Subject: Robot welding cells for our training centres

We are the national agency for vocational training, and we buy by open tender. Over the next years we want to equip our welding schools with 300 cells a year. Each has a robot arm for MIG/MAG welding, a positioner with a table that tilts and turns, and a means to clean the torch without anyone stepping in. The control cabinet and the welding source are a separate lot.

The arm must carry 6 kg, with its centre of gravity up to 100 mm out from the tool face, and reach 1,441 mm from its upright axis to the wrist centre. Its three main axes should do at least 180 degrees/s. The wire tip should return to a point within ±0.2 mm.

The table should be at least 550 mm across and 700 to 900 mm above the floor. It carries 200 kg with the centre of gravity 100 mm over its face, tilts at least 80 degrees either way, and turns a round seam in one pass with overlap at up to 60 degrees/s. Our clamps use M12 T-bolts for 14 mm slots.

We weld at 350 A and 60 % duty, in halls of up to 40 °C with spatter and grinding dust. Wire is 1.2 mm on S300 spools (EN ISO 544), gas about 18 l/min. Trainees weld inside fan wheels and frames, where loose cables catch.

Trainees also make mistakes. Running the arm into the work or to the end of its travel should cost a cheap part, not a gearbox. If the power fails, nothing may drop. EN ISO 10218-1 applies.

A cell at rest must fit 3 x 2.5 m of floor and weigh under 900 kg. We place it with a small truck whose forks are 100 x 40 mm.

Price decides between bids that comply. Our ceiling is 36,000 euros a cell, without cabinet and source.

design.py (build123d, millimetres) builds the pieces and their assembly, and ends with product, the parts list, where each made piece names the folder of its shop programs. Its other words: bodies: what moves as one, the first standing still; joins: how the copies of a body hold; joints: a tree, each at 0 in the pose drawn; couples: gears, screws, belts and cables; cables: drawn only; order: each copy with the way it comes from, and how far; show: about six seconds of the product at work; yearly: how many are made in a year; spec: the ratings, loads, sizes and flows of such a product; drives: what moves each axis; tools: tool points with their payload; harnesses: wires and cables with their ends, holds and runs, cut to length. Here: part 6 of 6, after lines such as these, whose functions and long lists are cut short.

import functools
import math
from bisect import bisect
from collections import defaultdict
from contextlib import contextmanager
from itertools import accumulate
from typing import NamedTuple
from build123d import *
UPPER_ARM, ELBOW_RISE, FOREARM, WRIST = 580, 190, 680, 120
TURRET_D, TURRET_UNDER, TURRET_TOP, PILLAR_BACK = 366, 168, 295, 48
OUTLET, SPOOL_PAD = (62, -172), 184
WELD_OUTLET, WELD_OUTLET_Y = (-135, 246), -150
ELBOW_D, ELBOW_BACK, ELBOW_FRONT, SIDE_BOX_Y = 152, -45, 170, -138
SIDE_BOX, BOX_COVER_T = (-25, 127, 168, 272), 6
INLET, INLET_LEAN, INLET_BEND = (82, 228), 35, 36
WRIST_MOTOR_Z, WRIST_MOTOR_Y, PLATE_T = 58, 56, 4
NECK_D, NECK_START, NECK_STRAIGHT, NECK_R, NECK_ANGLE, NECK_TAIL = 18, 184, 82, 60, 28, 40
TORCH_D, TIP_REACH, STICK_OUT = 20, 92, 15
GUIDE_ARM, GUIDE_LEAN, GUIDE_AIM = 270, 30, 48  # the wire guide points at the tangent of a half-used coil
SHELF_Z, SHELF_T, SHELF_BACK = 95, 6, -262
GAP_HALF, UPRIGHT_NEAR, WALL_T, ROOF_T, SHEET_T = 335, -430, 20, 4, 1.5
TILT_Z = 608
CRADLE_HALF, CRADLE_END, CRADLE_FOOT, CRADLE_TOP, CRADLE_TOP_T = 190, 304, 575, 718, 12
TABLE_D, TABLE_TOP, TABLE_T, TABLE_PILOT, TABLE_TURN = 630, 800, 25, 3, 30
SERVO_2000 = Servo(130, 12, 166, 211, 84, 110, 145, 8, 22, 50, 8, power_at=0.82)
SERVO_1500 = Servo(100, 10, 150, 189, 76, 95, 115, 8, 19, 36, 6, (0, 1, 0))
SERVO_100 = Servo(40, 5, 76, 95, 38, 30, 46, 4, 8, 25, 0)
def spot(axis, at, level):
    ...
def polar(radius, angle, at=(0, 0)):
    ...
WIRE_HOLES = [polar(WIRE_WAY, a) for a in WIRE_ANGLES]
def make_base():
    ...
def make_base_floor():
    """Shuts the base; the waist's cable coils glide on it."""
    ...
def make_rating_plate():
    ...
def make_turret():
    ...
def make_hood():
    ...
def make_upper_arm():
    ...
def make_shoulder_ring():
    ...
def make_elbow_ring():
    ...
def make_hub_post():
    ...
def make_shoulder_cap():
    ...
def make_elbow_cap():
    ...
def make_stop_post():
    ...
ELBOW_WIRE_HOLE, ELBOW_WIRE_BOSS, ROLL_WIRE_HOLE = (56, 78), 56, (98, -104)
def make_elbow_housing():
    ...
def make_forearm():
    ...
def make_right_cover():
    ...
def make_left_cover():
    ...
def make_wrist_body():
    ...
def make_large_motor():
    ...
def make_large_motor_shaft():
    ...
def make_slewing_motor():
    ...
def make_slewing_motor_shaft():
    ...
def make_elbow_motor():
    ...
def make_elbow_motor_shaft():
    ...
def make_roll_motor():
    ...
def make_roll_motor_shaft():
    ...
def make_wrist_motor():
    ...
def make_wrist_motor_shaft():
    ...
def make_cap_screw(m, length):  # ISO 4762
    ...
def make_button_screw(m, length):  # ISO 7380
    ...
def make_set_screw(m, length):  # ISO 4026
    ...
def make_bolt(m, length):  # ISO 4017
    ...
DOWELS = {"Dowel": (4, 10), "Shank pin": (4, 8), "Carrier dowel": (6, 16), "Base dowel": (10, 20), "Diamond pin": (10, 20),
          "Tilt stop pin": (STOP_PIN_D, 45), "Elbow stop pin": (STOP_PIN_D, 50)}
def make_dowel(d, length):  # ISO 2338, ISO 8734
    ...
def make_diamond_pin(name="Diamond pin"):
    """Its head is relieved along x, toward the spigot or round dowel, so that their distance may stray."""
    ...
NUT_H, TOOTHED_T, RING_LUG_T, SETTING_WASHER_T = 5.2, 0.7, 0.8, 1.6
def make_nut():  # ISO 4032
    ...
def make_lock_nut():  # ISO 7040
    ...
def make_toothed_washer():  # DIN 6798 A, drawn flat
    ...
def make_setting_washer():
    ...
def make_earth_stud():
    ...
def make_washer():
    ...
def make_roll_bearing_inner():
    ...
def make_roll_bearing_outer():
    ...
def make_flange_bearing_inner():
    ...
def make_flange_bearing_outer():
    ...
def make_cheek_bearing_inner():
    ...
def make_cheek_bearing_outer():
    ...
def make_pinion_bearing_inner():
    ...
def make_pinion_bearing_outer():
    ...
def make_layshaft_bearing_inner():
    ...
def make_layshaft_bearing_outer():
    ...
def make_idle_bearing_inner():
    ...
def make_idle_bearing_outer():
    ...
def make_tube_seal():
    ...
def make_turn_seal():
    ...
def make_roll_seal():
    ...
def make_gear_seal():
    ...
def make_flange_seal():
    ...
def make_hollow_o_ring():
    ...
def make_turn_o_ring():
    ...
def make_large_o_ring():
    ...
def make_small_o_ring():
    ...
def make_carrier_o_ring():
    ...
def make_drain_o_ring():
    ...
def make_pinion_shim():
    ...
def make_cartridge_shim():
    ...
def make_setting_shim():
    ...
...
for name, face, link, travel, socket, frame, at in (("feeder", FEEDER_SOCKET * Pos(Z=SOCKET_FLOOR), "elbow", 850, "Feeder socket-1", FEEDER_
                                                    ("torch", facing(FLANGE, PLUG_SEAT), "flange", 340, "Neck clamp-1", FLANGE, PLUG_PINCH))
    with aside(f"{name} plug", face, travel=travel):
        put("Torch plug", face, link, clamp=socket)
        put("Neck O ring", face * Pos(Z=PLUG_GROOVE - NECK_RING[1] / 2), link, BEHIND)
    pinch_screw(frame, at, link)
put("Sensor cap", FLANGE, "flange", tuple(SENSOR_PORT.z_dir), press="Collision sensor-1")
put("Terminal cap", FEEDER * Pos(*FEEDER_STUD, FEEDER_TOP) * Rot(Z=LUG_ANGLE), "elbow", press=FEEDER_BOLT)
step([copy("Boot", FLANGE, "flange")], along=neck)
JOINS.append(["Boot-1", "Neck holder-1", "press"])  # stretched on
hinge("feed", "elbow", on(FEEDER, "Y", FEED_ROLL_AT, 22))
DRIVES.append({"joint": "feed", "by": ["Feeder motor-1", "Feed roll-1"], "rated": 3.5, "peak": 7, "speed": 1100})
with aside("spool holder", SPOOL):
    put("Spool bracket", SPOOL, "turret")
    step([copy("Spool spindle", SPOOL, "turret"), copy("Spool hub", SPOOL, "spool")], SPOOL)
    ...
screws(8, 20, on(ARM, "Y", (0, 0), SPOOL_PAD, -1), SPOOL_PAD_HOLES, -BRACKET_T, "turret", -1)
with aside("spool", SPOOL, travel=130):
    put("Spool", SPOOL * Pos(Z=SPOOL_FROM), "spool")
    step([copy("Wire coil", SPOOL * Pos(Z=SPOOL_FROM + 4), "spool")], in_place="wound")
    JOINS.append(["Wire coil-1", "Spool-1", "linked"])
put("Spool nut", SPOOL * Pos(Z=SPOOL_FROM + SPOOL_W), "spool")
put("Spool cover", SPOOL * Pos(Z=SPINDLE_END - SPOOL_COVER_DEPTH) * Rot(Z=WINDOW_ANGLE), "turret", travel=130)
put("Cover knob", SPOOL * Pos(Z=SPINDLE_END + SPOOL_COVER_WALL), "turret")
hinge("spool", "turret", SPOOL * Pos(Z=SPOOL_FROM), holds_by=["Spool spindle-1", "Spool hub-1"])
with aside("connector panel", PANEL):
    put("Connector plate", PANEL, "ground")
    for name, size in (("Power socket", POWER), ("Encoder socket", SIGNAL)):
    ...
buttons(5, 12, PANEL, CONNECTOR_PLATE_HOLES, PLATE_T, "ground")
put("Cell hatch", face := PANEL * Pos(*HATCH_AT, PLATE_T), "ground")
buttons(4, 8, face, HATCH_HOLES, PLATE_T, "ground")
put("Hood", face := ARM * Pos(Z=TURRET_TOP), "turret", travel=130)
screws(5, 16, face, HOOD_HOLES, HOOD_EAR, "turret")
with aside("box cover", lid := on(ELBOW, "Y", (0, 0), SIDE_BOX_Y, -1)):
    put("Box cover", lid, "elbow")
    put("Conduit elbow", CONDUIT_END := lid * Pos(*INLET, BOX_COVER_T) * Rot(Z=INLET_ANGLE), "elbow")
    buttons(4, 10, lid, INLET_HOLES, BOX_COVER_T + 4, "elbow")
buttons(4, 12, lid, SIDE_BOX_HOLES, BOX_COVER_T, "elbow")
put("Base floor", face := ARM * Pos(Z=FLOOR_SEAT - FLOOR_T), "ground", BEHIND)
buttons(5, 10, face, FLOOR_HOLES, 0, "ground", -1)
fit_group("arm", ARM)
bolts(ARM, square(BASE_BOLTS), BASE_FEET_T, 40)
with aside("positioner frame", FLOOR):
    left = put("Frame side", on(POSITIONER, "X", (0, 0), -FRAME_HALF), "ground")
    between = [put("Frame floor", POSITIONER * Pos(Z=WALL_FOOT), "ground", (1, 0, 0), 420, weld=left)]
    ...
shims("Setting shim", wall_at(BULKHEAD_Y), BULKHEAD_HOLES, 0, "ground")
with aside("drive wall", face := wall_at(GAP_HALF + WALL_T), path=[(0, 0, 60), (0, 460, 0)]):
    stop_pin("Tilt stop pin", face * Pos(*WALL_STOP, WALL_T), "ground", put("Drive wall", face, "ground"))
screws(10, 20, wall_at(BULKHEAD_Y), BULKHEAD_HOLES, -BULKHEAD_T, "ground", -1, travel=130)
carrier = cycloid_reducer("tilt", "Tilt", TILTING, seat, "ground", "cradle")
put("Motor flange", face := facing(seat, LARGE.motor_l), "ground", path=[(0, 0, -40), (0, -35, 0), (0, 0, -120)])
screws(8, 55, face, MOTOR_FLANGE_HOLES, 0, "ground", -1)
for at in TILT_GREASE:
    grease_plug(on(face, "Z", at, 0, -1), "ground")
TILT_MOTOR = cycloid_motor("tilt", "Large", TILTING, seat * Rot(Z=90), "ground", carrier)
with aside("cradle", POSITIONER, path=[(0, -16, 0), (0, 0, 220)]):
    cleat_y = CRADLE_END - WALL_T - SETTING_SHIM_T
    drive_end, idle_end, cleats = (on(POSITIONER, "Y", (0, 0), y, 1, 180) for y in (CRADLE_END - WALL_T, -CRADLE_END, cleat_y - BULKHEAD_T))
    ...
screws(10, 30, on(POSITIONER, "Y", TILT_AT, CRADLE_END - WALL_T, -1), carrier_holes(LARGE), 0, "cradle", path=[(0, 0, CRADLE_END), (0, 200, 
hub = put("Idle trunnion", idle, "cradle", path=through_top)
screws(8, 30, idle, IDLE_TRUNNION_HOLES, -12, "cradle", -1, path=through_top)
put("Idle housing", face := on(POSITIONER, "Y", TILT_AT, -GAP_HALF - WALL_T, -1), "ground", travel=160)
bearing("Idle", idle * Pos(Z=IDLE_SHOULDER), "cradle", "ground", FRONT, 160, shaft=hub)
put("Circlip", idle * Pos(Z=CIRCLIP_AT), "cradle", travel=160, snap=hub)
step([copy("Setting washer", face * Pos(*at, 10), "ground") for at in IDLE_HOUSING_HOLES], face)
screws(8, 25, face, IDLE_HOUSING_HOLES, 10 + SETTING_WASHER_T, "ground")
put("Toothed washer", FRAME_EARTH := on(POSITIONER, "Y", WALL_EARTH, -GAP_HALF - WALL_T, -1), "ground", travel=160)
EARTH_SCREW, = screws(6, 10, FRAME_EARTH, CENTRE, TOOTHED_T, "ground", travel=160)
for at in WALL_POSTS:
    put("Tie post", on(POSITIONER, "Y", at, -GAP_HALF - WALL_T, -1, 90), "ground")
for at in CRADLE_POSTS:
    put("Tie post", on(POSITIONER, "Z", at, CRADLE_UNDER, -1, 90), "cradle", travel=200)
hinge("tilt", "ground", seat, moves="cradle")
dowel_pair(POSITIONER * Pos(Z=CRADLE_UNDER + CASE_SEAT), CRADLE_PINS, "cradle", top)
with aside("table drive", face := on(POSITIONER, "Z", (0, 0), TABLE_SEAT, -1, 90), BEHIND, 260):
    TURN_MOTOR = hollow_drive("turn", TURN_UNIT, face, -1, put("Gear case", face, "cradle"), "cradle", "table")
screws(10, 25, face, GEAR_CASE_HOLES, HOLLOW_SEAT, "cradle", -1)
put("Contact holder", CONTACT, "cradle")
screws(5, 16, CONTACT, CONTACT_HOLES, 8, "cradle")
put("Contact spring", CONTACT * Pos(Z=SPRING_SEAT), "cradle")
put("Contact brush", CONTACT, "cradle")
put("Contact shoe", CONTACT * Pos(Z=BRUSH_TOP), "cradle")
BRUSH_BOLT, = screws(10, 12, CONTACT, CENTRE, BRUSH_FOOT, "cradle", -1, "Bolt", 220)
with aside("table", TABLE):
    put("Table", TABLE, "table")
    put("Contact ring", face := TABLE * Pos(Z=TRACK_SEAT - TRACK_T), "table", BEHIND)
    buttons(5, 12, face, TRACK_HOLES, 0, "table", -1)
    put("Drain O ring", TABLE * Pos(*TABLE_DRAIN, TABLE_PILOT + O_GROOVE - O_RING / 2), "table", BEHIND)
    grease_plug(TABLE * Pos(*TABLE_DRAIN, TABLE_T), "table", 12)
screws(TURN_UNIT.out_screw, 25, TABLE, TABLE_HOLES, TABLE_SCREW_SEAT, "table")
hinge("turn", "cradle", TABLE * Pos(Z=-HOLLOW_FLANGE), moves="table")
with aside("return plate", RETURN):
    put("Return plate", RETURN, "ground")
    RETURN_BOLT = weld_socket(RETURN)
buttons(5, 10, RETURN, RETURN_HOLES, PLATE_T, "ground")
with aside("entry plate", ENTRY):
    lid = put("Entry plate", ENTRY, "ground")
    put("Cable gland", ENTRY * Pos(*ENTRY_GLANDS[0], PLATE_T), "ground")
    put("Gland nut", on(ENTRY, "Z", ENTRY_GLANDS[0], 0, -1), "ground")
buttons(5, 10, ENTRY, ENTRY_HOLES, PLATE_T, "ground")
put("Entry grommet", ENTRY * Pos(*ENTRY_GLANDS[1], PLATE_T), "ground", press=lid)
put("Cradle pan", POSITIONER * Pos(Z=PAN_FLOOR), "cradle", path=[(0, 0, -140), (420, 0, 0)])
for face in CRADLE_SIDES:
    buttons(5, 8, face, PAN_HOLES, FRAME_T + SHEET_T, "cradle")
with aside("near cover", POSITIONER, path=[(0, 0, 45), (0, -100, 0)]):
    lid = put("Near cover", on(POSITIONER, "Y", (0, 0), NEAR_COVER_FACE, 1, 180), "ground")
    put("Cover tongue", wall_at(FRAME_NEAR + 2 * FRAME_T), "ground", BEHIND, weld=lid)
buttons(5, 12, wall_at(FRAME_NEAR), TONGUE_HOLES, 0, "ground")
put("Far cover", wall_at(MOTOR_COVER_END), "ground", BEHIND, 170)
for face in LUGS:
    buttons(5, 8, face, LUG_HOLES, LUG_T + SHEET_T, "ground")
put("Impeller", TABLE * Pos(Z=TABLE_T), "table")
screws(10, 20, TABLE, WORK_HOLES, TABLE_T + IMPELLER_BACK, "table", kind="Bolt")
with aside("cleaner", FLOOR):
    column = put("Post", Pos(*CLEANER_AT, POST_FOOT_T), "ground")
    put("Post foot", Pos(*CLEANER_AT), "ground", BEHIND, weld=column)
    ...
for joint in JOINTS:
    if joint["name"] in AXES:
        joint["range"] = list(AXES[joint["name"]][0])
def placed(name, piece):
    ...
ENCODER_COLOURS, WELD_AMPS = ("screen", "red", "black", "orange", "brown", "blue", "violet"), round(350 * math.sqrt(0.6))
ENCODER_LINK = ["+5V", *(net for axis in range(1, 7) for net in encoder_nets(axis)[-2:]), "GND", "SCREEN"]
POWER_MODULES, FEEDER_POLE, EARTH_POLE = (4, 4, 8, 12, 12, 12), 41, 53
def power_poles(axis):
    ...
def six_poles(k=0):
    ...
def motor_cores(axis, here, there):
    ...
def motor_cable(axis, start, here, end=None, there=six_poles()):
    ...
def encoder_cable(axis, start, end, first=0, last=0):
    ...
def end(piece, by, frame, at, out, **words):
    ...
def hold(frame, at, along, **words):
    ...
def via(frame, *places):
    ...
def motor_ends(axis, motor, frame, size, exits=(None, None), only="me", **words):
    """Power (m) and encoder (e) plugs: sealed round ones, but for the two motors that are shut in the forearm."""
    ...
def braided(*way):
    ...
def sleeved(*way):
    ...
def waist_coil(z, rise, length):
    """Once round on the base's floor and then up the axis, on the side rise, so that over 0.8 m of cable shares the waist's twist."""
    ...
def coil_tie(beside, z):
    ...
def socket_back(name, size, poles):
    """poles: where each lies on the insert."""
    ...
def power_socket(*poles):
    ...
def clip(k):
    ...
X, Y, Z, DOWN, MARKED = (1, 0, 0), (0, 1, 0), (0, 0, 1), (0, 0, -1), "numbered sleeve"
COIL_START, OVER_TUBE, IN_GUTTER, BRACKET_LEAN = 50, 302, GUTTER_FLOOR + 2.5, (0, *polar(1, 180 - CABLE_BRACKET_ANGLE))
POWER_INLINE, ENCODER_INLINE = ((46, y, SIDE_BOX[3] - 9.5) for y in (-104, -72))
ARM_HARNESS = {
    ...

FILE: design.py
    "holds": {"box": hold(ARM, (-178, 40, 29), (1, 0.3, 0)), "base": coil_tie(17.5, 22),
              "waist": hold(ARM, (12, 10, OVER_TUBE), BRACKET_LEAN, tie="Cable bracket-1"),
              "outlet": hold(ARM, (*OUTLET, TURRET_TOP + 4), Z, by="Harness grommet-1"), "low": clip(0), "high": clip(1),
              "inlet": hold(CONDUIT_END, (INLET_BEND + 8, 0, INLET_BEND + 4), X, by="Conduit elbow-1"), "junction": hold(ELBOW, (INLET[0], SIDE_BOX_Y + 10, INLET[1]), Y),
              "over": hold(ELBOW, (4, 0, ELBOW_RISE + BUSH_POST[1] + 9.5), Y, tie="Tie post-2"),
              "side": hold(ELBOW, spot("Y", ELBOW_WIRE_HOLE, ELBOW_WIRE_BOSS + 2), Y, by="Entry grommet-1"),
              "under": hold(ELBOW, (*ROLL_WIRE_HOLE, SIDE_BOX[2] - 2), Z, by="Entry grommet-2")},
    "runs": [["power", 105, "box"], ["earth", 145, *via(ARM, (-238, 16, 96), (-212, 20, 70)), "box"], *([f"b{k}", 176 - 9 * k, "box"] for k in range(1, 7)),
             braided("box", 101, *waist_coil(19, (9, 8), 900)), ["low", 90, *via(SHOULDER, (4, -180, 150)), "bond"],
             ["waist", 190, *via(ARM, (10, 18, 365), (-18, 48, 385)), "m1"], ["waist", 205, *via(ARM, (5, 30, 380), (-20, 68, 384)), "e1"],
             ["waist", 385, *via(ARM, (16, 25, 360), (18, 60, 300), (55, 45, 255), (105, 35, 300)), "m2"],
             ["waist", 435, *via(ARM, (16, 35, 365), (14, 68, 300), (60, 75, 250), (128, 95, 300), (145, 140, 312)), "e2"],
             braided("waist", 385, *via(ARM, (10, -30, 360), (8, -68, 300), (25, -100, 232), (55, -160, 236)), "outlet",
                     350, *via(ARM, (78, -200, 400), (130, -195, 490)), "low", 331, "high", 378, *via(ELBOW, (-4, -200, -20), (-8, -198, 90)), "inlet", 84, "junction"),
             ["junction", 60, "wrist"], ["junction", 90, "signal"],
             braided("junction", 160, "over", 274, *via(ELBOW, (20, 54, 200), (48, 44, 150), (56, 14, 104)), "side"),
             ["side", 100, "m3"], ["side", 100, "e3"],
             braided("junction", 73, "under"), ["under", 60, "m4"], ["under", 120, "e4"]],
    "wires": [["PE", f"power.{EARTH_POLE}", "earth.1", "2.5 mm2 flex green-yellow"], ["PE", "earth.1", "bond.1", "2.5 mm2 flex green-yellow"]],
    "cables": [motor_cable(k, "power", power_poles(k), *(("wrist", six_poles(k - 5)) if k > 4 else ())) for k in range(1, 7)]
              + [encoder_cable(k, f"b{k}", *((f"e{k}",) if k < 5 else ("signal", 0, 7 * (k - 5)))) for k in range(1, 7)]}


def over_roll_axis(k, beside, length):
    """A tie at the end of the post, an eye on the guide pipe and the loop between them; then through the roll gear into the forearm."""
    y, z = PIPE_CLIP_EYES[k]
    holds = {"post": hold(ELBOW, (23, beside[0], ELBOW_RISE + BUSH_POST[1] + beside[1]), X, tie="Tie post-2", after="Gear lid-1"),
             "pipe": hold(ELBOW, (PIPE_CLIP_AT + PIPE_CLIP_W / 2, y, ELBOW_RISE + z), X, by="Pipe clip-1"), "trough": hold(HAND, (-412, y, z + 2), X)}
    return holds, ["post", length, *via(ELBOW, (72, 5 * y, ELBOW_RISE + 45)), "pipe", 145, *via(ROLL, (*WIRE_HOLES[k], -18), (*WIRE_HOLES[k], 80)), "trough"]


def wrist_ends(kind):
    return {**motor_ends(5, "Wrist motor-1", BEND_MOTOR, SERVO_100, only=kind, after="Wrist motor-1"),
            **motor_ends(6, "Wrist motor-2", TWIST_MOTOR, SERVO_100, only=kind, after="Wrist motor-2")}


ties, crossing = over_roll_axis(0, (0, 7), 158)
FOREARM_HARNESS = {
    "name": "Forearm", "after": "Pipe clip-1",
    "ends": {"arm": end("Elbow housing-1", "Micro-Fit 2x6", ELBOW, POWER_INLINE, (-1, 0, 0), row=Y, mates="Arm.wrist", fitted_in_place=True, after="Gear lid-1"),
             **wrist_ends("m")},
    "holds": ties,
    "runs": [braided("arm", 140, *via(ELBOW, (20, -85, 254), (8, -40, 250), (6, -12, 248)), *crossing),
             ["trough", 90, "m6"], ["trough", 135, *via(HAND, (-375, 22, IN_GUTTER), (-340, 23, IN_GUTTER)), "m5"]],
    "wires": [[net, f"arm.{here}", f"m{k}.{there}", f"AWG24 PTFE {colour}", amps]
              for k in (5, 6) for net, here, there, colour, amps in motor_cores(k, six_poles(k - 5), six_poles())]}

ties, crossing = over_roll_axis(1, (-8, 0), 170)
WRIST_ENCODER_HARNESS = {
    "name": "Wrist encoders", "after": "Pipe clip-1",
    "ends": {"arm": end("Elbow housing-1", "Micro-Fit 2x7", ELBOW, ENCODER_INLINE, (-1, 0, 0), row=Y, mates="Arm.signal", fitted_in_place=True, after="Gear lid-1"),
             **wrist_ends("e")},
    "holds": ties,
    "runs": [["arm", 130, *via(ELBOW, (2, -56, 238), (-10, -28, 225)), *crossing],
             ["trough", 65, "e6"], ["trough", 138, *via(HAND, (-372, 15, IN_GUTTER), (-340, 16, IN_GUTTER)), "e5"]],
    "cables": [encoder_cable(k, "arm", f"e{k}", 7 * (k - 5)) for k in (5, 6)]}

LINK_HARNESS = {
    "name": "Encoder link", "after": "Encoder board-1",
    "ends": {"socket": socket_back("Encoder", SIGNAL, {n + 1: (3.6 * (n % 6 - 2.5), 3.6 * (n // 6 - 1)) for n in range(len(ENCODER_LINK))}),
             "board": {"board": "Encoder board-1", "ref": "J1"}},
    "runs": [{"via": ["socket", 90, "board"], "cover": "twisted"}],
    "wires": [[net, f"socket.{k}", f"board.{k}", f"AWG24 PTFE {colour}", amps] for k, net in enumerate(ENCODER_LINK, 1)
              for colour, amps in [{"+5V": ("red", 0.5), "GND": ("black", 0.5), "SCREEN": ("grey", 0)}.get(net, (ENCODER_COLOURS[k % 2 - 2], 0.02))]]}

FEEDER_CORES = [("FEED+", "brown", 3.5), ("FEED-", "blue", 3.5), ("VALVE", "white", 0.3), ("0V", "grey", 0.3), ("SENSE+", "yellow", 0.02), ("SENSE-", "green", 0.02)]
WELD_LUG, LOOP_INLINE = (4, 0, WELD_TERMINAL + PLATE_T), (ELBOW_BACK - SHELF_T - 5, -48, ELBOW_RISE)
WELD_HARNESS = {
    "name": "Welding supply", "after": FEEDER_BOLT,
    "ends": {"lug": end(SUPPLY_BOLT, "ring M10", PANEL * Pos(*WELD_SOCKET_AT), WELD_LUG, BEHIND, row=X),
             "gas": end("Gas port-1", "fitting", PANEL, (*GAS_PORT_AT, PLATE_T - 18), BEHIND),
             "control": power_socket(*range(FEEDER_POLE, FEEDER_POLE + len(FEEDER_CORES))),
             "stud": end(FEEDER_BOLT, "ring M10", FEEDER, (*FEEDER_STUD, FEEDER_TOP), (*polar(1, LUG_ANGLE), 0), row=Z),
             "valve": end("Feeder-1", "fitting", FEEDER, (-250, -34, 40), Z), "plate": end("Feeder-1", "M12 4", FEEDER, (-268, -32, 40), Z, fitted_in_place=True),
             "loop": end("Feeder bracket-1", "JST SM 2", ELBOW, LOOP_INLINE, Z, row=Y, mates="Feeder lead.loop", after="@feeder plug"),
             "drive": end("Feeder motor-1", "M12 power 2", FEEDER, FEED_SOCKET, Z, fitted_in_place=True)},
    "holds": {"box": hold(ARM, (-160, -18, 52), (1, 1.2, 0)), "base": coil_tie(15, 48),
              "waist": hold(ARM, (-11, 9.5, OVER_TUBE), BRACKET_LEAN, tie="Cable bracket-1"),
              "outlet": hold(ARM, spot("Y", WELD_OUTLET, WELD_OUTLET_Y - 3), Y, by="Weld grommet-1"), **{f"clip{k}": clip(k + 2) for k in range(4)},
              "fan": hold(ELBOW, (-2, -58, 286), (-1, 0.9, -0.3))},
    "runs": [["lug", 79, "box"], ["gas", 115, "box"], ["control", 150, "box"],
             {"via": ["box", 134, *waist_coil(44, (-10, -8), 845), 395,
                      *via(ARM, (-14, -30, 365), (-18, -70, 310), (-60, -82, 250), (-120, -72, 246)), "outlet", 230, *via(ARM, (-100, -225, 226), (-35, -222, 218)), "clip0", 525,
                      *via(ARM, (70, -240, 340), (95, -250, 480)), "clip1", 199, "clip2", 640, *via(ELBOW, (10, -240, 0), (120, -240, 150), (150, -180, 280)), "clip3", 74, "fan"],
              "cover": "sleeve"},
             ["fan", 130, "stud"], ["fan", 337, *via(ELBOW, (-202, -42, 240)), "valve"], ["fan", 338, *via(ELBOW, (-212, -40, 262)), "plate"],
             ["fan", 270, *via(ELBOW, (-66, 5, 290), (-137, 70, 305)), "drive"], ["fan", 120, "loop"]],
    "wires": [["WELD", "lug.1", "stud.1", "70 mm2 silicone flex black", WELD_AMPS]],
    "cables": [{"kind": "PA12 hose 6x4", "d": 6, "from": "gas", "to": "valve"},  # for 100 C: it shares the weld cable's sleeve
               *({"kind": f"2x{mm2} robot cable", "from": "control", "to": to,
                  "cores": [[net, str(FEEDER_POLE + first + k), str(k + 1), colour, amps] for k, (net, colour, amps) in enumerate(FEEDER_CORES[first:first + 2])]}
                 for first, mm2, to in ((0, 0.75, "drive"), (2, 0.25, "plate"), (4, 0.25, "loop")))]}

GAS_HARNESS = {
    "name": "Torch gas", "after": FEEDER_BOLT,
    "ends": {"valve": end("Feeder-1", "fitting", FEEDER, (-237, -33, 30), X), "socket": end("Feeder socket-1", "fitting", FEEDER_SOCKET, (NIPPLE_END, 0, NIPPLE_Z), (-1, 0, 0))},
    "runs": [["valve", 230, *via(FEEDER, (-160, -58, 45), (-105, -85, 78)), "socket"]],
    "cables": [{"kind": "PU hose 6x4", "d": 6, "from": "valve", "to": "socket"}]}

# The torch cable's gas hose lies between its hot conductors, and bears 180 C like their insulation
TORCH_HARNESS = {
    "name": "Torch cable", "after": "@torch plug",
    "ends": {"feeder": end("Torch plug-1", "mould", FEEDER_SOCKET, (0, 0, SOCKET_FLOOR + PLUG_L), Z, row=X, pitch=2),
             "torch": end("Torch plug-2", "mould", FLANGE, (0, 0, PLUG_SEAT - PLUG_L), BEHIND, row=Y, pitch=2)},
    "runs": [sleeved("feeder", 910, *via(HAND, (-335, 0, 0), (-200, 0, 10), (-80, 0, 20), (-8, 0, -50), (0, 0, -150)), "torch")],
    "wires": [*(["WELD", f"feeder.{k}", f"torch.{k}", "16 mm2 silicone flex black", round(WELD_AMPS / 3)] for k in (1, 2, 3)),
              *([net, f"feeder.{k}", f"torch.{k}", f"AWG24 PTFE {colour}", amps] for k, (net, colour, amps) in enumerate(FEEDER_CORES[-2:], 4))],
    "cables": [{"kind": kind, "d": d, "from": "feeder", "to": "torch"} for kind, d in (("silicone hose 6x4", 6), ("wire liner hose 4x2", 4))]}


def flying_lead(name, after, plug, far, *way):
    """The stop loop's two wires, where they leave a plug of the torch cable."""
    return {"name": name, "after": after, "ends": {"plug": plug, "loop": far}, "runs": [sleeved("plug", *way, "loop")],
            "wires": [[net, f"plug.{k}", f"loop.{k}", f"AWG24 PTFE {colour}", amps] for k, (net, colour, amps) in enumerate(FEEDER_CORES[-2:], 1)]}


PORT = FLANGE * Location(SENSOR_PORT)
LOOP_LEADS = [
    flying_lead("Feeder lead", "@feeder plug", end("Torch plug-1", "lead", FEEDER_SOCKET, (0, -PLUG_D / 2, SOCKET_L + 6), (0, -1, 0), row=X, pitch=1.2),
                end("Feeder bracket-1", "JST SM 2", ELBOW, LOOP_INLINE, DOWN, row=Y, mates="Welding supply.loop"), 65),
    flying_lead("Sensor lead", "@torch plug", end("Torch plug-2", "lead", FLANGE, (*polar(PLUG_D / 2, PORT_ANGLE), PLUG_SEAT - PLUG_L), BEHIND, row=tuple(SENSOR_PORT.x_dir), pitch=1.2),
                end("Collision sensor-1", "JST PH 2", PORT, (PORT_SIZE[0] / 2, 0, -12), (-1, 0, 0), row=Y), 85)]

IDLE_MOUTH, IDLE_THROAT = WALL_T - CRADLE_END - IDLE_END, WALL_T - CRADLE_END + 12


def over_tilt_axis(k, beside, length):
    """Ties on both sides of the idle trunnion, and the way through it."""
    side, wall, cradle = 2 * k - 1, WALL_POSTS[k], CRADLE_POSTS[k]
    holds = {"wall": hold(POSITIONER, (wall[0] + side * beside, -GAP_HALF - WALL_T - 48, wall[1]), Z, tie=f"Tie post-{3 + k}"),
             "cradle": hold(POSITIONER, (cradle[0] + side * beside, cradle[1], CRADLE_UNDER - 50), Y, tie=f"Tie post-{5 + k}")}
    bore = [(side * 12, y, TILT_Z) for y in (IDLE_MOUTH - 10, (IDLE_MOUTH + IDLE_THROAT) / 2, IDLE_THROAT + 5)]
    return holds, ["wall", length, *via(POSITIONER, (side * 28, -415, TILT_Z - 55), *bore), "cradle"]


ties, crossing = over_tilt_axis(0, 11, 418)
POSITIONER_HARNESS = {
    "name": "Positioner", "after": "Entry grommet-3",
    "ends": {"cabinet": end(None, "open", FLOOR, (620, -120, 11), (0, -1, 0), pitch=0.3), "earth": end(EARTH_SCREW, "ring M6", FRAME_EARTH, (0, 0, TOOTHED_T), (0, -1, 0), row=Z),
             **motor_ends(7, "Large motor-2", TILT_MOTOR, SERVO_2000, (Z, None)), **motor_ends(8, "Slewing motor-2", TURN_MOTOR, SERVO_1500, (None, Y))},
    "holds": {"entry": hold(ENTRY, (*ENTRY_GLANDS[0], 20), Z, by="Cable gland-1"), "fork": hold(ENTRY, (*ENTRY_GLANDS[0], -25), Z), **ties},
    "runs": [{"via": ["cabinet", 860, *via(FLOOR, (625, -300, 11), (675, -462, 11), (770, -570, 11), (880, -625, 30), (935, -610, 140)), "entry", 45, "fork"], "cover": "sleeve"},
             ["fork", 1210, *via(POSITIONER, (-100, -100, 200), (-20, 330, 225), (0, 405, 330), (0, 415, 480)), "m7"],
             ["fork", 1270, *via(POSITIONER, (-110, -100, 200), (-35, 330, 225), (-15, 410, 330), (-10, 450, 465), (0, 540, 470)), "e7"],
             braided("fork", 295, *via(POSITIONER, (-100, -405, 240)), *crossing),
             ["cradle", 275, *via(POSITIONER, (-72, -110, 635), (-125, -35, 572)), "m8"],
             ["cradle", 335, *via(POSITIONER, (-62, -100, 620), (-95, 0, 515)), "e8"], ["fork", 225, "earth"]],
    "wires": [["PE", "cabinet.27", "earth.1", "2.5 mm2 green-yellow"]],
    "cables": [cable for k in (7, 8) for cable in (motor_cable(k, "cabinet", six_poles(k - 7)), encoder_cable(k, "cabinet", f"e{k}", 12 + 7 * (k - 7)))]}

ties, crossing = over_tilt_axis(1, 11, 438)
RETURN_HARNESS = {
    "name": "Weld return", "after": "Entry grommet-3",
    "ends": {"socket": end(RETURN_BOLT, "ring M10", RETURN, WELD_LUG, BEHIND, row=X), "brush": end(BRUSH_BOLT, "ring M10", CONTACT, (0, 0, BRUSH_FOOT), X, row=DOWN)},
    "holds": ties,
    "runs": [["socket", 280, *via(POSITIONER, (90, -403, 250)), *crossing, 300, *via(POSITIONER, (80, -118, 660), (122, -170, 668), (70, -226, 674)), "brush"]],
    "wires": [["WORK", "socket.1", "brush.1", "70 mm2 silicone flex black", WELD_AMPS]]}


def lead(name, kind, d, start, *way):
    """A ready-made cable that leaves for the cabinet or the welding source."""
    far = end(None, "open", FLOOR, way[-1], (Vector(way[-2]) - Vector(way[-1])).normalized())
    length = round(sum(map(math.dist, [start["at"], *way], way)))
    return {"name": name, "ends": {"a": start, "b": far}, "runs": [["a", length, *via(FLOOR, *way[:-1]), "b"]],
            "cables": [{"kind": kind, "d": d, "from": "a", "to": "b"}]}


LEADS = [
    *(lead(name, "control cable", d, end(socket, "mould", PANEL * Pos(*size.at, PLATE_T), (0, *size.gland), (0, -1, 0)),
           *((x, y - size.at[0], z) for x, y, z in ((-400, 0, 740), (-545, 0, 590), (-590, 0, 350), (-640, 0, 110), (-740, 40, 10), (-860, 200, 10))))
      for name, d, socket, size in (("Motor lead", 18, "Power socket-1", POWER), ("Encoder lead", 14, "Encoder socket-1", SIGNAL))),
    lead("Return lead", "rubber cable", 16, end("Weld socket-2", "mould", RETURN, (0, 0, PLATE_T + 56), Z),
         (1195, -670, 130), (1138, -780, 12), (994, -847, 9), (800, -764, 9), (714, -630, 20), (718, -520, 32), (729, -380, 9), (735, -150, 9)),
    lead("Cleaner lead", "control cable", 9, end("Cleaner-1", "mould", CLEANER, (58, 65, 24), Y),
         (600, -1005, 612), (679, -1000, 474), (715, -960, 300), (660, -800, 40), (625, -640, 6), (511, -565, 6), (229, -530, 6), (-166, -512, 6))]


# The welding wire, from the coil through its conduit to the feed roll, and through the torch cable and the neck's liner to the tip
WIRE_ENTERS = polar(-GUIDE_MOUTH, GUIDE_AIM, GUIDE_AT)
WIRE_LEAVES = math.degrees(math.atan2(*WIRE_ENTERS[::-1]) - math.acos(COIL_D / 2 / math.hypot(*WIRE_ENTERS)))
CABLES = [
    {"d": WIRE_D, "finish": "copper", "through": [["turret", point(SPOOL, *polar((COIL_D + WIRE_D) / 2, WIRE_LEAVES), GUIDE_RISE)],
                                                  ["turret", point(WIRE_GUIDE, 0, 0, 8 - GUIDE_MOUTH)]]},
    {"d": 12, "finish": RUBBER, "through": [
        *(["turret", point(SPOOL_GUARD, 0, 0, z), heading(SPOOL_GUARD, *Z)] for z in (GUARD_GRIP, GUARD_L)),
        *(["turret", at] for at in via(ARM, (-530, 240, 840), (-706, 215, 789), (-957, 170, 602), (-1138, 130, 511), (-1192, 95, 592), (-925, 55, 849))),
        ["elbow", point(FEEDER, -600, 15, 20)], *(["elbow", point(FEEDER_GUARD, 0, 0, z), heading(FEEDER, *X)] for z in (GUARD_L, GUARD_GRIP))]},
    {"d": WIRE_D, "finish": "copper", "through": [["elbow", at] for at in via(FEEDER, (-205, 0, WIRE_LINE), (-120, 0, WIRE_LINE))]},
    {"d": 3.5, "finish": "brass", "through": [["flange", at] for at in (
        point(FLANGE, 0, 0, NOSE_FROM), *(point(FLANGE * Pos(-NECK_R, 0, NECK_START + NECK_STRAIGHT) * Rot(Y=-NECK_ANGLE * k / 2), NECK_R) for k in range(3)),
        *via(NOZZLE, (0, 0, HOLDER_STUD), (0, 0, HOLDER_END - TIP_THREAD)))]},
    {"d": WIRE_D, "finish": "copper", "through": [["flange", at] for at in via(NOZZLE, (0, 0, TIP_REACH - 4), (0, 0, TIP_REACH + STICK_OUT))]}]


# ---------------------------------------------------------------- one cycle: weld the fan wheel's neck in the flat position, then ream the nozzle

def pose(*angles):
    return dict(zip(AXES, angles))


OVER_SEAM, ON_SEAM = pose(8.8, 1.7, 44.6, -38.7, -68.4, 30), pose(4.6, 9, 47.6, -48, -79.5, 30)
OVER_REAMER, ON_REAMER = pose(-60.2, 40.5, -16.2, -26.5, -41.6, 60), pose(-60.9, 43.4, -7.5, -30.1, -54.8, 60)
SHOW = [{"move": {**OVER_SEAM, "tilt": -45, "turn": -185}, "seconds": 2.8}, {"move": ON_SEAM, "seconds": 0.5},
        {"move": {"turn": 185, "feed": 2160, "spool": 576}, "seconds": 5.4, "steady": True}, {"move": OVER_SEAM, "seconds": 0.4},
        {"move": {**OVER_REAMER, "tilt": 0}, "seconds": 1.2}, {"move": ON_REAMER, "seconds": 0.5}, {"move": OVER_REAMER, "seconds": 0.4},
        {"move": pose(0, 0, 0, 0, 0, 0), "seconds": 1}]


if __name__ == "__main__":
    assembly = Compound(children=[
        *placed("Platform plate", make_platform_plate()),  # Platform plate
        *placed("Platform beam", make_platform_beam()),  # Platform beam
        *placed("Platform leg", make_platform_leg()),  # Platform leg
        *placed("Leg pad", make_leg_pad()),  # Leg pad
        *placed("Pedestal column", make_pedestal_column()),  # Pedestal column
        *placed("Pedestal foot", make_pedestal_foot()),  # Pedestal foot
        *placed("Pedestal head", make_pedestal_head()),  # Pedestal head
        *placed("Washer", make_washer()),  # Washer
        *placed("Diamond pin", make_diamond_pin()),  # Diamond pin
        *placed("Base dowel", make_dowel(*DOWELS["Base dowel"])),  # Base dowel
        *placed("Turret", make_turret()),  # Turret
        *placed("Tube seal", make_tube_seal()),  # Tube seal
        *placed("Hollow reducer case", make_hollow_reducer_case()),  # Hollow reducer case
        *placed("Hollow reducer carrier", make_hollow_reducer_carrier()),  # Hollow reducer carrier
        *placed("Hollow reducer input", make_hollow_reducer_input()),  # Hollow reducer input
        *placed("Cable tube", make_cable_tube()),  # Cable tube
        *placed("Carrier dowel", make_diamond_pin("Carrier dowel")),  # Carrier dowel
        *placed("Hollow O ring", make_hollow_o_ring()),  # Hollow O ring
        *placed("Centre gear", make_centre_gear()),  # Centre gear
        *placed("Slewing motor", make_slewing_motor()),  # Slewing motor
        *placed("Slewing motor shaft", make_slewing_motor_shaft()),  # Slewing motor shaft
        *placed("Slewing pinion", make_slewing_pinion()),  # Slewing pinion
        *placed("Base", make_base()),  # Base
        *placed("Waist stop", make_waist_stop()),  # Waist stop
        *placed("Waist buffer", make_waist_buffer()),  # Waist buffer
        *placed("Tie post", make_tie_post()),  # Tie post
        *placed("Drain O ring", make_drain_o_ring()),  # Drain O ring
        *placed("Tube liner", make_tube_liner()),  # Tube liner
        *placed("Cable bracket", make_cable_bracket()),  # Cable bracket
        *placed("Harness grommet", make_harness_grommet()),  # Harness grommet
        *placed("Weld grommet", make_weld_grommet()),  # Weld grommet
        *placed("Stop post", make_stop_post()),  # Stop post
        *placed("Large reducer case", make_large_reducer_case()),  # Large reducer case
        *placed("Large reducer carrier", make_large_reducer_carrier()),  # Large reducer carrier
        *placed("Large O ring", make_large_o_ring()),  # Large O ring
        *placed("Large motor", make_large_motor()),  # Large motor
        *placed("Large motor shaft", make_large_motor_shaft()),  # Large motor shaft
        *placed("Large reducer input", make_large_reducer_input()),  # Large reducer input
        *placed("Upper arm", make_upper_arm()),  # Upper arm
        *placed("Carrier O ring", make_carrier_o_ring()),  # Carrier O ring
        *placed("Arm buffer", make_arm_buffer()),  # Arm buffer
        *placed("Shoulder ring", make_shoulder_ring()),  # Shoulder ring
        *placed("Elbow housing", make_elbow_housing()),  # Elbow housing
        *placed("Small reducer case", make_small_reducer_case()),  # Small reducer case
        *placed("Small reducer carrier", make_small_reducer_carrier()),  # Small reducer carrier
        *placed("Small O ring", make_small_o_ring()),  # Small O ring
        *placed("Elbow motor", make_elbow_motor()),  # Elbow motor
        *placed("Elbow motor shaft", make_elbow_motor_shaft()),  # Elbow motor shaft
        *placed("Small reducer input", make_small_reducer_input()),  # Small reducer input
        *placed("Entry grommet", make_entry_grommet()),  # Entry grommet
        *placed("Elbow stop pin", make_dowel(*DOWELS["Elbow stop pin"])),  # Elbow stop pin
        *placed("Stop sleeve", make_stop_sleeve()),  # Stop sleeve
        *placed("Gear seal", make_gear_seal()),  # Gear seal
        *placed("Elbow ring", make_elbow_ring()),  # Elbow ring
        *placed("Hub post", make_hub_post()),  # Hub post
        *placed("Shoulder cap", make_shoulder_cap()),  # Shoulder cap
        *placed("Elbow cap", make_elbow_cap()),  # Elbow cap
        *placed("Tie bar", make_tie_bar()),  # Tie bar
        *placed("Cable clip", make_cable_clip()),  # Cable clip
        *placed("Forearm", make_forearm()),  # Forearm
        *placed("Dowel", make_diamond_pin("Dowel")),  # Dowel
        *placed("Roll shaft", make_roll_shaft()),  # Roll shaft
        *placed("Roll housing", make_roll_housing()),  # Roll housing
        *placed("Roll seal", make_roll_seal()),  # Roll seal
        *placed("Roll shim", make_roll_shim()),  # Roll shim
        *placed("Roll bearing inner", make_roll_bearing_inner()),  # Roll bearing inner
        *placed("Roll bearing outer", make_roll_bearing_outer()),  # Roll bearing outer
        *placed("Roll gear", make_roll_gear()),  # Roll gear
        *placed("Scissor pin", make_scissor_pin()),  # Scissor pin
        *placed("Scissor spring", make_scissor_spring()),  # Scissor spring
        *placed("Scissor gear", make_scissor_gear()),  # Scissor gear
        *placed("Seal sleeve", make_seal_sleeve()),  # Seal sleeve
        *placed("Guide pipe", make_guide_pipe()),  # Guide pipe
        *placed("Pipe seal", make_pipe_seal()),  # Pipe seal
        *placed("Pipe clip", make_pipe_clip()),  # Pipe clip
        *placed("Pipe bush", make_pipe_bush()),  # Pipe bush
        *placed("Roll reducer input", make_roll_reducer_input()),  # Roll reducer input
        *placed("Roll reducer output", make_roll_reducer_output()),  # Roll reducer output
        *placed("Roll reducer case", make_roll_reducer_case()),  # Roll reducer case
        *placed("Roll pinion", make_roll_pinion()),  # Roll pinion
        *placed("Roll motor", make_roll_motor()),  # Roll motor
        *placed("Roll motor shaft", make_roll_motor_shaft()),  # Roll motor shaft
        *placed("Wrist body", make_wrist_body()),  # Wrist body
        *placed("Bend reducer input", make_bend_reducer_input()),  # Bend reducer input
        *placed("Bend reducer output", make_bend_reducer_output()),  # Bend reducer output
        *placed("Bend reducer case", make_bend_reducer_case()),  # Bend reducer case
        *placed("Bend pulley", make_bend_pulley()),  # Bend pulley
        *placed("Ear plug", make_ear_plug()),  # Ear plug
        *placed("Cartridge shim", make_cartridge_shim()),  # Cartridge shim
        *placed("Layshaft", make_layshaft()),  # Layshaft
        *placed("Layshaft bearing inner", make_layshaft_bearing_inner()),  # Layshaft bearing inner
        *placed("Layshaft bearing outer", make_layshaft_bearing_outer()),  # Layshaft bearing outer
        *placed("Layshaft cartridge", make_layshaft_cartridge()),  # Layshaft cartridge
        *placed("Bevel wheel", make_bevel_wheel()),  # Bevel wheel
        *placed("Bevel pin", make_bevel_pin()),  # Bevel pin
        *placed("Wrist trunnion", make_wrist_trunnion()),  # Wrist trunnion
        *placed("Cheek bearing inner", make_cheek_bearing_inner()),  # Cheek bearing inner
        *placed("Cheek bearing outer", make_cheek_bearing_outer()),  # Cheek bearing outer

        *placed("Pinion bearing inner", make_pinion_bearing_inner()),  # Pinion bearing inner
        *placed("Pinion bearing outer", make_pinion_bearing_outer()),  # Pinion bearing outer
        *placed("Pinion shim", make_pinion_shim()),  # Pinion shim
        *placed("Bevel pinion", make_bevel_pinion()),  # Bevel pinion
        *placed("Twist pulley", make_twist_pulley()),  # Twist pulley
        *placed("Tool flange", make_tool_flange()),  # Tool flange
        *placed("Flange bearing inner", make_flange_bearing_inner()),  # Flange bearing inner
        *placed("Flange bearing outer", make_flange_bearing_outer()),  # Flange bearing outer
        *placed("Ring gear", make_ring_gear()),  # Ring gear
        *placed("Felt ring", make_felt_ring()),  # Felt ring
        *placed("Flange shim", make_flange_shim()),  # Flange shim
        *placed("Wrist cap", make_wrist_cap()),  # Wrist cap
        *placed("Flange seal", make_flange_seal()),  # Flange seal
        *placed("Gear lid", make_gear_lid()),  # Gear lid
        *placed("Motor plate", make_motor_plate()),  # Motor plate
        *placed("Wrist motor", make_wrist_motor()),  # Wrist motor
        *placed("Wrist motor shaft", make_wrist_motor_shaft()),  # Wrist motor shaft
        *placed("Bend belt", make_bend_belt()),  # Bend belt
        *placed("Twist motor pulley", make_twist_motor_pulley()),  # Twist motor pulley
        *placed("Twist belt", make_twist_belt()),  # Twist belt
        *placed("Right cover", make_right_cover()),  # Right cover
        *placed("Left cover", make_left_cover()),  # Left cover
        *placed("Torch flange", make_torch_flange()),  # Torch flange
        *placed("Collision sensor", make_collision_sensor()),  # Collision sensor
        *placed("Sensor spring", make_sensor_spring()),  # Sensor spring
        *placed("Neck holder", make_neck_holder()),  # Neck holder
        *placed("Sensor lid", make_sensor_lid()),  # Sensor lid
        *placed("Holder insulator", make_holder_insulator()),  # Holder insulator
        *placed("Neck clamp", make_neck_clamp()),  # Neck clamp
        *placed("Torch neck", make_torch_neck()),  # Torch neck
        *placed("Neck shank", make_neck_shank()),  # Neck shank
        *placed("Tip holder", make_tip_holder()),  # Tip holder
        *placed("Neck sleeve", make_neck_sleeve()),  # Neck sleeve
        *placed("Shank pin", make_dowel(*DOWELS["Shank pin"])),  # Shank pin
        *placed("Neck O ring", make_neck_o_ring()),  # Neck O ring
        *placed("Contact tip", make_contact_tip()),  # Contact tip
        *placed("Nozzle insulator", make_nozzle_insulator()),  # Nozzle insulator
        *placed("Gas nozzle", make_gas_nozzle()),  # Gas nozzle
        *placed("Weld clip", make_weld_clip()),  # Weld clip
        *placed("Feeder bracket", make_feeder_bracket()),  # Feeder bracket
        *placed("Feeder pad", make_feeder_pad()),  # Feeder pad
        *placed("Feeder", make_feeder()),  # Feeder
        *placed("Feeder socket", make_feeder_socket()),  # Feeder socket
        *placed("Feeder socket shell", make_feeder_socket_shell()),  # Feeder socket shell
        *placed("Feeder motor", make_feeder_motor()),  # Feeder motor
        *placed("Feed roll", make_feed_roll()),  # Feed roll
        *placed("Feeder knob", make_feeder_knob()),  # Feeder knob
        *placed("Conduit guard", make_conduit_guard()),  # Conduit guard
        *placed("Collar bush", make_collar_bush()),  # Collar bush
        *placed("Lock nut", make_lock_nut()),  # Lock nut
        *placed("Torch plug", make_torch_plug()),  # Torch plug
        *placed("Sensor cap", make_sensor_cap()),  # Sensor cap
        *placed("Terminal cap", make_terminal_cap()),  # Terminal cap
        *placed("Boot", make_boot()),  # Boot
        *placed("Spool bracket", make_spool_bracket()),  # Spool bracket
        *placed("Spool spindle", make_spool_spindle()),  # Spool spindle
        *placed("Spool hub", make_spool_hub()),  # Spool hub
        *placed("Conduit socket", make_conduit_socket()),  # Conduit socket
        *placed("Conduit nut", make_conduit_nut()),  # Conduit nut
        *placed("Spool", make_spool()),  # Spool
        *placed("Wire coil", make_wire_coil()),  # Wire coil
        *placed("Spool nut", make_spool_nut()),  # Spool nut
        *placed("Spool cover", make_spool_cover()),  # Spool cover
        *placed("Cover knob", make_cover_knob()),  # Cover knob
        *placed("Connector plate", make_connector_plate()),  # Connector plate
        *placed("Power socket", make_power_socket()),  # Power socket
        *placed("Encoder socket", make_encoder_socket()),  # Encoder socket
        *placed("Weld socket", make_weld_socket()),  # Weld socket
        *placed("Front shell", make_front_shell()),  # Front shell
        *placed("Rear shell", make_rear_shell()),  # Rear shell
        *placed("Weld socket nut", make_weld_socket_nut()),  # Weld socket nut
        *placed("Earth stud", make_earth_stud()),  # Earth stud
        *placed("Toothed washer", make_toothed_washer()),  # Toothed washer
        *placed("Nut", make_nut()),  # Nut
        *placed("Gas port", make_gas_port()),  # Gas port
        *placed("Gas port nut", make_gas_port_nut()),  # Gas port nut
        *placed("Board post", make_board_post()),  # Board post
        *placed("Encoder board", make_encoder_board()),  # Encoder board
        *placed("Cell hatch", make_cell_hatch()),  # Cell hatch
        *placed("Hood", make_hood()),  # Hood
        *placed("Box cover", make_box_cover()),  # Box cover
        *placed("Conduit elbow", make_conduit_elbow()),  # Conduit elbow
        *placed("Base floor", make_base_floor()),  # Base floor
        *placed("Rating plate", make_rating_plate()),  # Rating plate
        *placed("Frame side", make_frame_side()),  # Frame side
        *placed("Frame floor", make_frame_floor()),  # Frame floor
        *placed("Fork tube", make_fork_tube()),  # Fork tube
        *placed("Bulkhead", make_bulkhead()),  # Bulkhead
        *placed("Idle wall", make_idle_wall()),  # Idle wall
        *placed("Far wall", make_far_wall()),  # Far wall
        *placed("Near wall", make_near_wall()),  # Near wall
        *placed("End panel", make_end_panel()),  # End panel
        *placed("Near roof", make_near_roof()),  # Near roof
        *placed("Far roof", make_far_roof()),  # Far roof
        *placed("Frame foot", make_frame_foot()),  # Frame foot
        *placed("Lug", make_lug()),  # Lug
        *placed("Setting shim", make_setting_shim()),  # Setting shim
        *placed("Drive wall", make_drive_wall()),  # Drive wall
        *placed("Tilt stop pin", make_dowel(*DOWELS["Tilt stop pin"])),  # Tilt stop pin
        *placed("Tilt reducer case", make_tilt_reducer_case()),  # Tilt reducer case
        *placed("Tilt reducer carrier", make_tilt_reducer_carrier()),  # Tilt reducer carrier
        *placed("Motor flange", make_motor_flange()),  # Motor flange
        *placed("Tilt reducer input", make_tilt_reducer_input()),  # Tilt reducer input
        *placed("Cradle top", make_cradle_top()),  # Cradle top
        *placed("Cradle idle end", make_cradle_idle_end()),  # Cradle idle end
        *placed("Cradle cleat", make_cradle_cleat()),  # Cradle cleat
        *placed("Cradle side", make_cradle_side()),  # Cradle side
        *placed("Cradle drive end", make_cradle_drive_end()),  # Cradle drive end
        *placed("Idle trunnion", make_idle_trunnion()),  # Idle trunnion
        *placed("Idle housing", make_idle_housing()),  # Idle housing
        *placed("Idle bearing inner", make_idle_bearing_inner()),  # Idle bearing inner
        *placed("Idle bearing outer", make_idle_bearing_outer()),  # Idle bearing outer
        *placed("Circlip", make_circlip()),  # Circlip
        *placed("Setting washer", make_setting_washer()),  # Setting washer
        *placed("Gear case", make_gear_case()),  # Gear case
        *placed("Turn seal", make_turn_seal()),  # Turn seal
        *placed("Turn reducer case", make_turn_reducer_case()),  # Turn reducer case
        *placed("Turn reducer carrier", make_turn_reducer_carrier()),  # Turn reducer carrier
        *placed("Turn reducer input", make_turn_reducer_input()),  # Turn reducer input
        *placed("Turn tube", make_turn_tube()),  # Turn tube
        *placed("Turn O ring", make_turn_o_ring()),  # Turn O ring
        *placed("Turn gear", make_turn_gear()),  # Turn gear
        *placed("Turn pinion", make_turn_pinion()),  # Turn pinion
        *placed("Contact holder", make_contact_holder()),  # Contact holder
        *placed("Contact spring", make_contact_spring()),  # Contact spring
        *placed("Contact brush", make_contact_brush()),  # Contact brush
        *placed("Contact shoe", make_contact_shoe()),  # Contact shoe
        *placed("Table", make_table()),  # Table
        *placed("Contact ring", make_contact_ring()),  # Contact ring
        *placed("Return plate", make_return_plate()),  # Return plate
        *placed("Entry plate", make_entry_plate()),  # Entry plate
        *placed("Cable gland", make_cable_gland()),  # Cable gland
        *placed("Gland nut", make_gland_nut()),  # Gland nut
        *placed("Cradle pan", make_cradle_pan()),  # Cradle pan
        *placed("Near cover", make_near_cover()),  # Near cover
        *placed("Cover tongue", make_cover_tongue()),  # Cover tongue
        *placed("Far cover", make_far_cover()),  # Far cover
        *placed("Impeller", make_impeller()),  # Impeller
        *placed("Post", make_post()),  # Post
        *placed("Post foot", make_post_foot()),  # Post foot
        *placed("Post head", make_post_head()),  # Post head
        *placed("Cleaner", make_cleaner()),  # Cleaner
        *placed("Cleaner reamer", make_cleaner_reamer()),  # Cleaner reamer
        *placed("Cleaner filter", make_cleaner_filter()),  # Cleaner filter
        *placed("Cleaner cutter", make_cleaner_cutter()),  # Cleaner cutter
        *placed("Bolt M10x12", make_bolt(10, 12)),  # Bolt M10x12
        *placed("Bolt M10x16", make_bolt(10, 16)),  # Bolt M10x16
        *placed("Bolt M10x20", make_bolt(10, 20)),  # Bolt M10x20
        *placed("Bolt M16x35", make_bolt(16, 35)),  # Bolt M16x35

        *placed("Bolt M16x40", make_bolt(16, 40)),  # Bolt M16x40
        *placed("Button screw M3x6", make_button_screw(3, 6)),  # Button screw M3x6
        *placed("Button screw M3x10", make_button_screw(3, 10)),  # Button screw M3x10
        *placed("Button screw M3x14", make_button_screw(3, 14)),  # Button screw M3x14
        *placed("Button screw M4x8", make_button_screw(4, 8)),  # Button screw M4x8
        *placed("Button screw M4x10", make_button_screw(4, 10)),  # Button screw M4x10
        *placed("Button screw M4x12", make_button_screw(4, 12)),  # Button screw M4x12
        *placed("Button screw M5x8", make_button_screw(5, 8)),  # Button screw M5x8
        *placed("Button screw M5x10", make_button_screw(5, 10)),  # Button screw M5x10
        *placed("Button screw M5x12", make_button_screw(5, 12)),  # Button screw M5x12
        *placed("Button screw M5x16", make_button_screw(5, 16)),  # Button screw M5x16
        *placed("Cap screw M3x16", make_cap_screw(3, 16)),  # Cap screw M3x16
        *placed("Cap screw M4x10", make_cap_screw(4, 10)),  # Cap screw M4x10
        *placed("Cap screw M4x12", make_cap_screw(4, 12)),  # Cap screw M4x12
        *placed("Cap screw M4x14", make_cap_screw(4, 14)),  # Cap screw M4x14
        *placed("Cap screw M4x16", make_cap_screw(4, 16)),  # Cap screw M4x16
        *placed("Cap screw M4x20", make_cap_screw(4, 20)),  # Cap screw M4x20
        *placed("Cap screw M4x25", make_cap_screw(4, 25)),  # Cap screw M4x25
        *placed("Cap screw M4x80", make_cap_screw(4, 80)),  # Cap screw M4x80
        *placed("Cap screw M5x12", make_cap_screw(5, 12)),  # Cap screw M5x12
        *placed("Cap screw M5x16", make_cap_screw(5, 16)),  # Cap screw M5x16
        *placed("Cap screw M5x20", make_cap_screw(5, 20)),  # Cap screw M5x20
        *placed("Cap screw M5x25", make_cap_screw(5, 25)),  # Cap screw M5x25
        *placed("Cap screw M5x30", make_cap_screw(5, 30)),  # Cap screw M5x30
        *placed("Cap screw M5x70", make_cap_screw(5, 70)),  # Cap screw M5x70
        *placed("Cap screw M6x10", make_cap_screw(6, 10)),  # Cap screw M6x10
        *placed("Cap screw M6x16", make_cap_screw(6, 16)),  # Cap screw M6x16
        *placed("Cap screw M6x20", make_cap_screw(6, 20)),  # Cap screw M6x20
        *placed("Cap screw M6x25", make_cap_screw(6, 25)),  # Cap screw M6x25
        *placed("Cap screw M6x30", make_cap_screw(6, 30)),  # Cap screw M6x30
        *placed("Cap screw M6x50", make_cap_screw(6, 50)),  # Cap screw M6x50
        *placed("Cap screw M8x20", make_cap_screw(8, 20)),  # Cap screw M8x20
        *placed("Cap screw M8x25", make_cap_screw(8, 25)),  # Cap screw M8x25
        *placed("Cap screw M8x30", make_cap_screw(8, 30)),  # Cap screw M8x30
        *placed("Cap screw M8x35", make_cap_screw(8, 35)),  # Cap screw M8x35
        *placed("Cap screw M8x40", make_cap_screw(8, 40)),  # Cap screw M8x40
        *placed("Cap screw M8x55", make_cap_screw(8, 55)),  # Cap screw M8x55
        *placed("Cap screw M10x20", make_cap_screw(10, 20)),  # Cap screw M10x20
        *placed("Cap screw M10x25", make_cap_screw(10, 25)),  # Cap screw M10x25
        *placed("Cap screw M10x30", make_cap_screw(10, 30)),  # Cap screw M10x30
        *placed("Cap screw M10x40", make_cap_screw(10, 40)),  # Cap screw M10x40
        *placed("Cap screw M12x40", make_cap_screw(12, 40)),  # Cap screw M12x40
        *placed("Set screw M3x4", make_set_screw(3, 4)),  # Set screw M3x4
        *placed("Set screw M3x20", make_set_screw(3, 20)),  # Set screw M3x20
        *placed("Set screw M4x5", make_set_screw(4, 5)),  # Set screw M4x5
        *placed("Set screw M5x8", make_set_screw(5, 8)),  # Set screw M5x8
        *placed("Set screw M8x8", make_set_screw(8, 8)),  # Set screw M8x8
        *placed("Set screw M12x12", make_set_screw(12, 12)),  # Set screw M12x12
    ])

product = {
    "name": "Arc welding robot with positioner",
    "yearly": 300,
    "pieces": PIECES,
    "bodies": BODIES,
    "joins": JOINS,
    "joints": sorted(JOINTS, key=lambda joint: joint["name"] not in AXES),
    "couples": COUPLES,
    "drives": DRIVES,
    "tools": [{"on": "Tool flange-1", "at": point(FLANGE), "payload_kg": 6},
              {"on": "Table-1", "at": point(TABLE, 0, 0, TABLE_T + 100), "payload_kg": 200}],  # with its centre of gravity 100 over the face
    "harnesses": [LINK_HARNESS, FOREARM_HARNESS, WRIST_ENCODER_HARNESS, ARM_HARNESS, WELD_HARNESS, GAS_HARNESS, TORCH_HARNESS, *LOOP_LEADS,
                  POSITIONER_HARNESS, RETURN_HARNESS, *LEADS],
    "order": STEPS[0],
    "cables": CABLES,
    "show": SHOW,
    "spec": {"grams": 777000,
             "flows": [{"of": "argon", "bar": 0.2, "in": point(FLANGE, 0, 0, PLUG_SEAT - PLUG_L + 4), "out": point(NOZZLE, 5, 0, TIP_REACH - 3), "bore": 2},
                       {"of": "argon", "bar": 0.2, "in": point(FEEDER_SOCKET, NIPPLE_END + 3, 0, NIPPLE_Z),
                        "out": point(FEEDER_SOCKET, 0, 0, SOCKET_FLOOR + PLUG_L - 4), "bore": 3}]}}
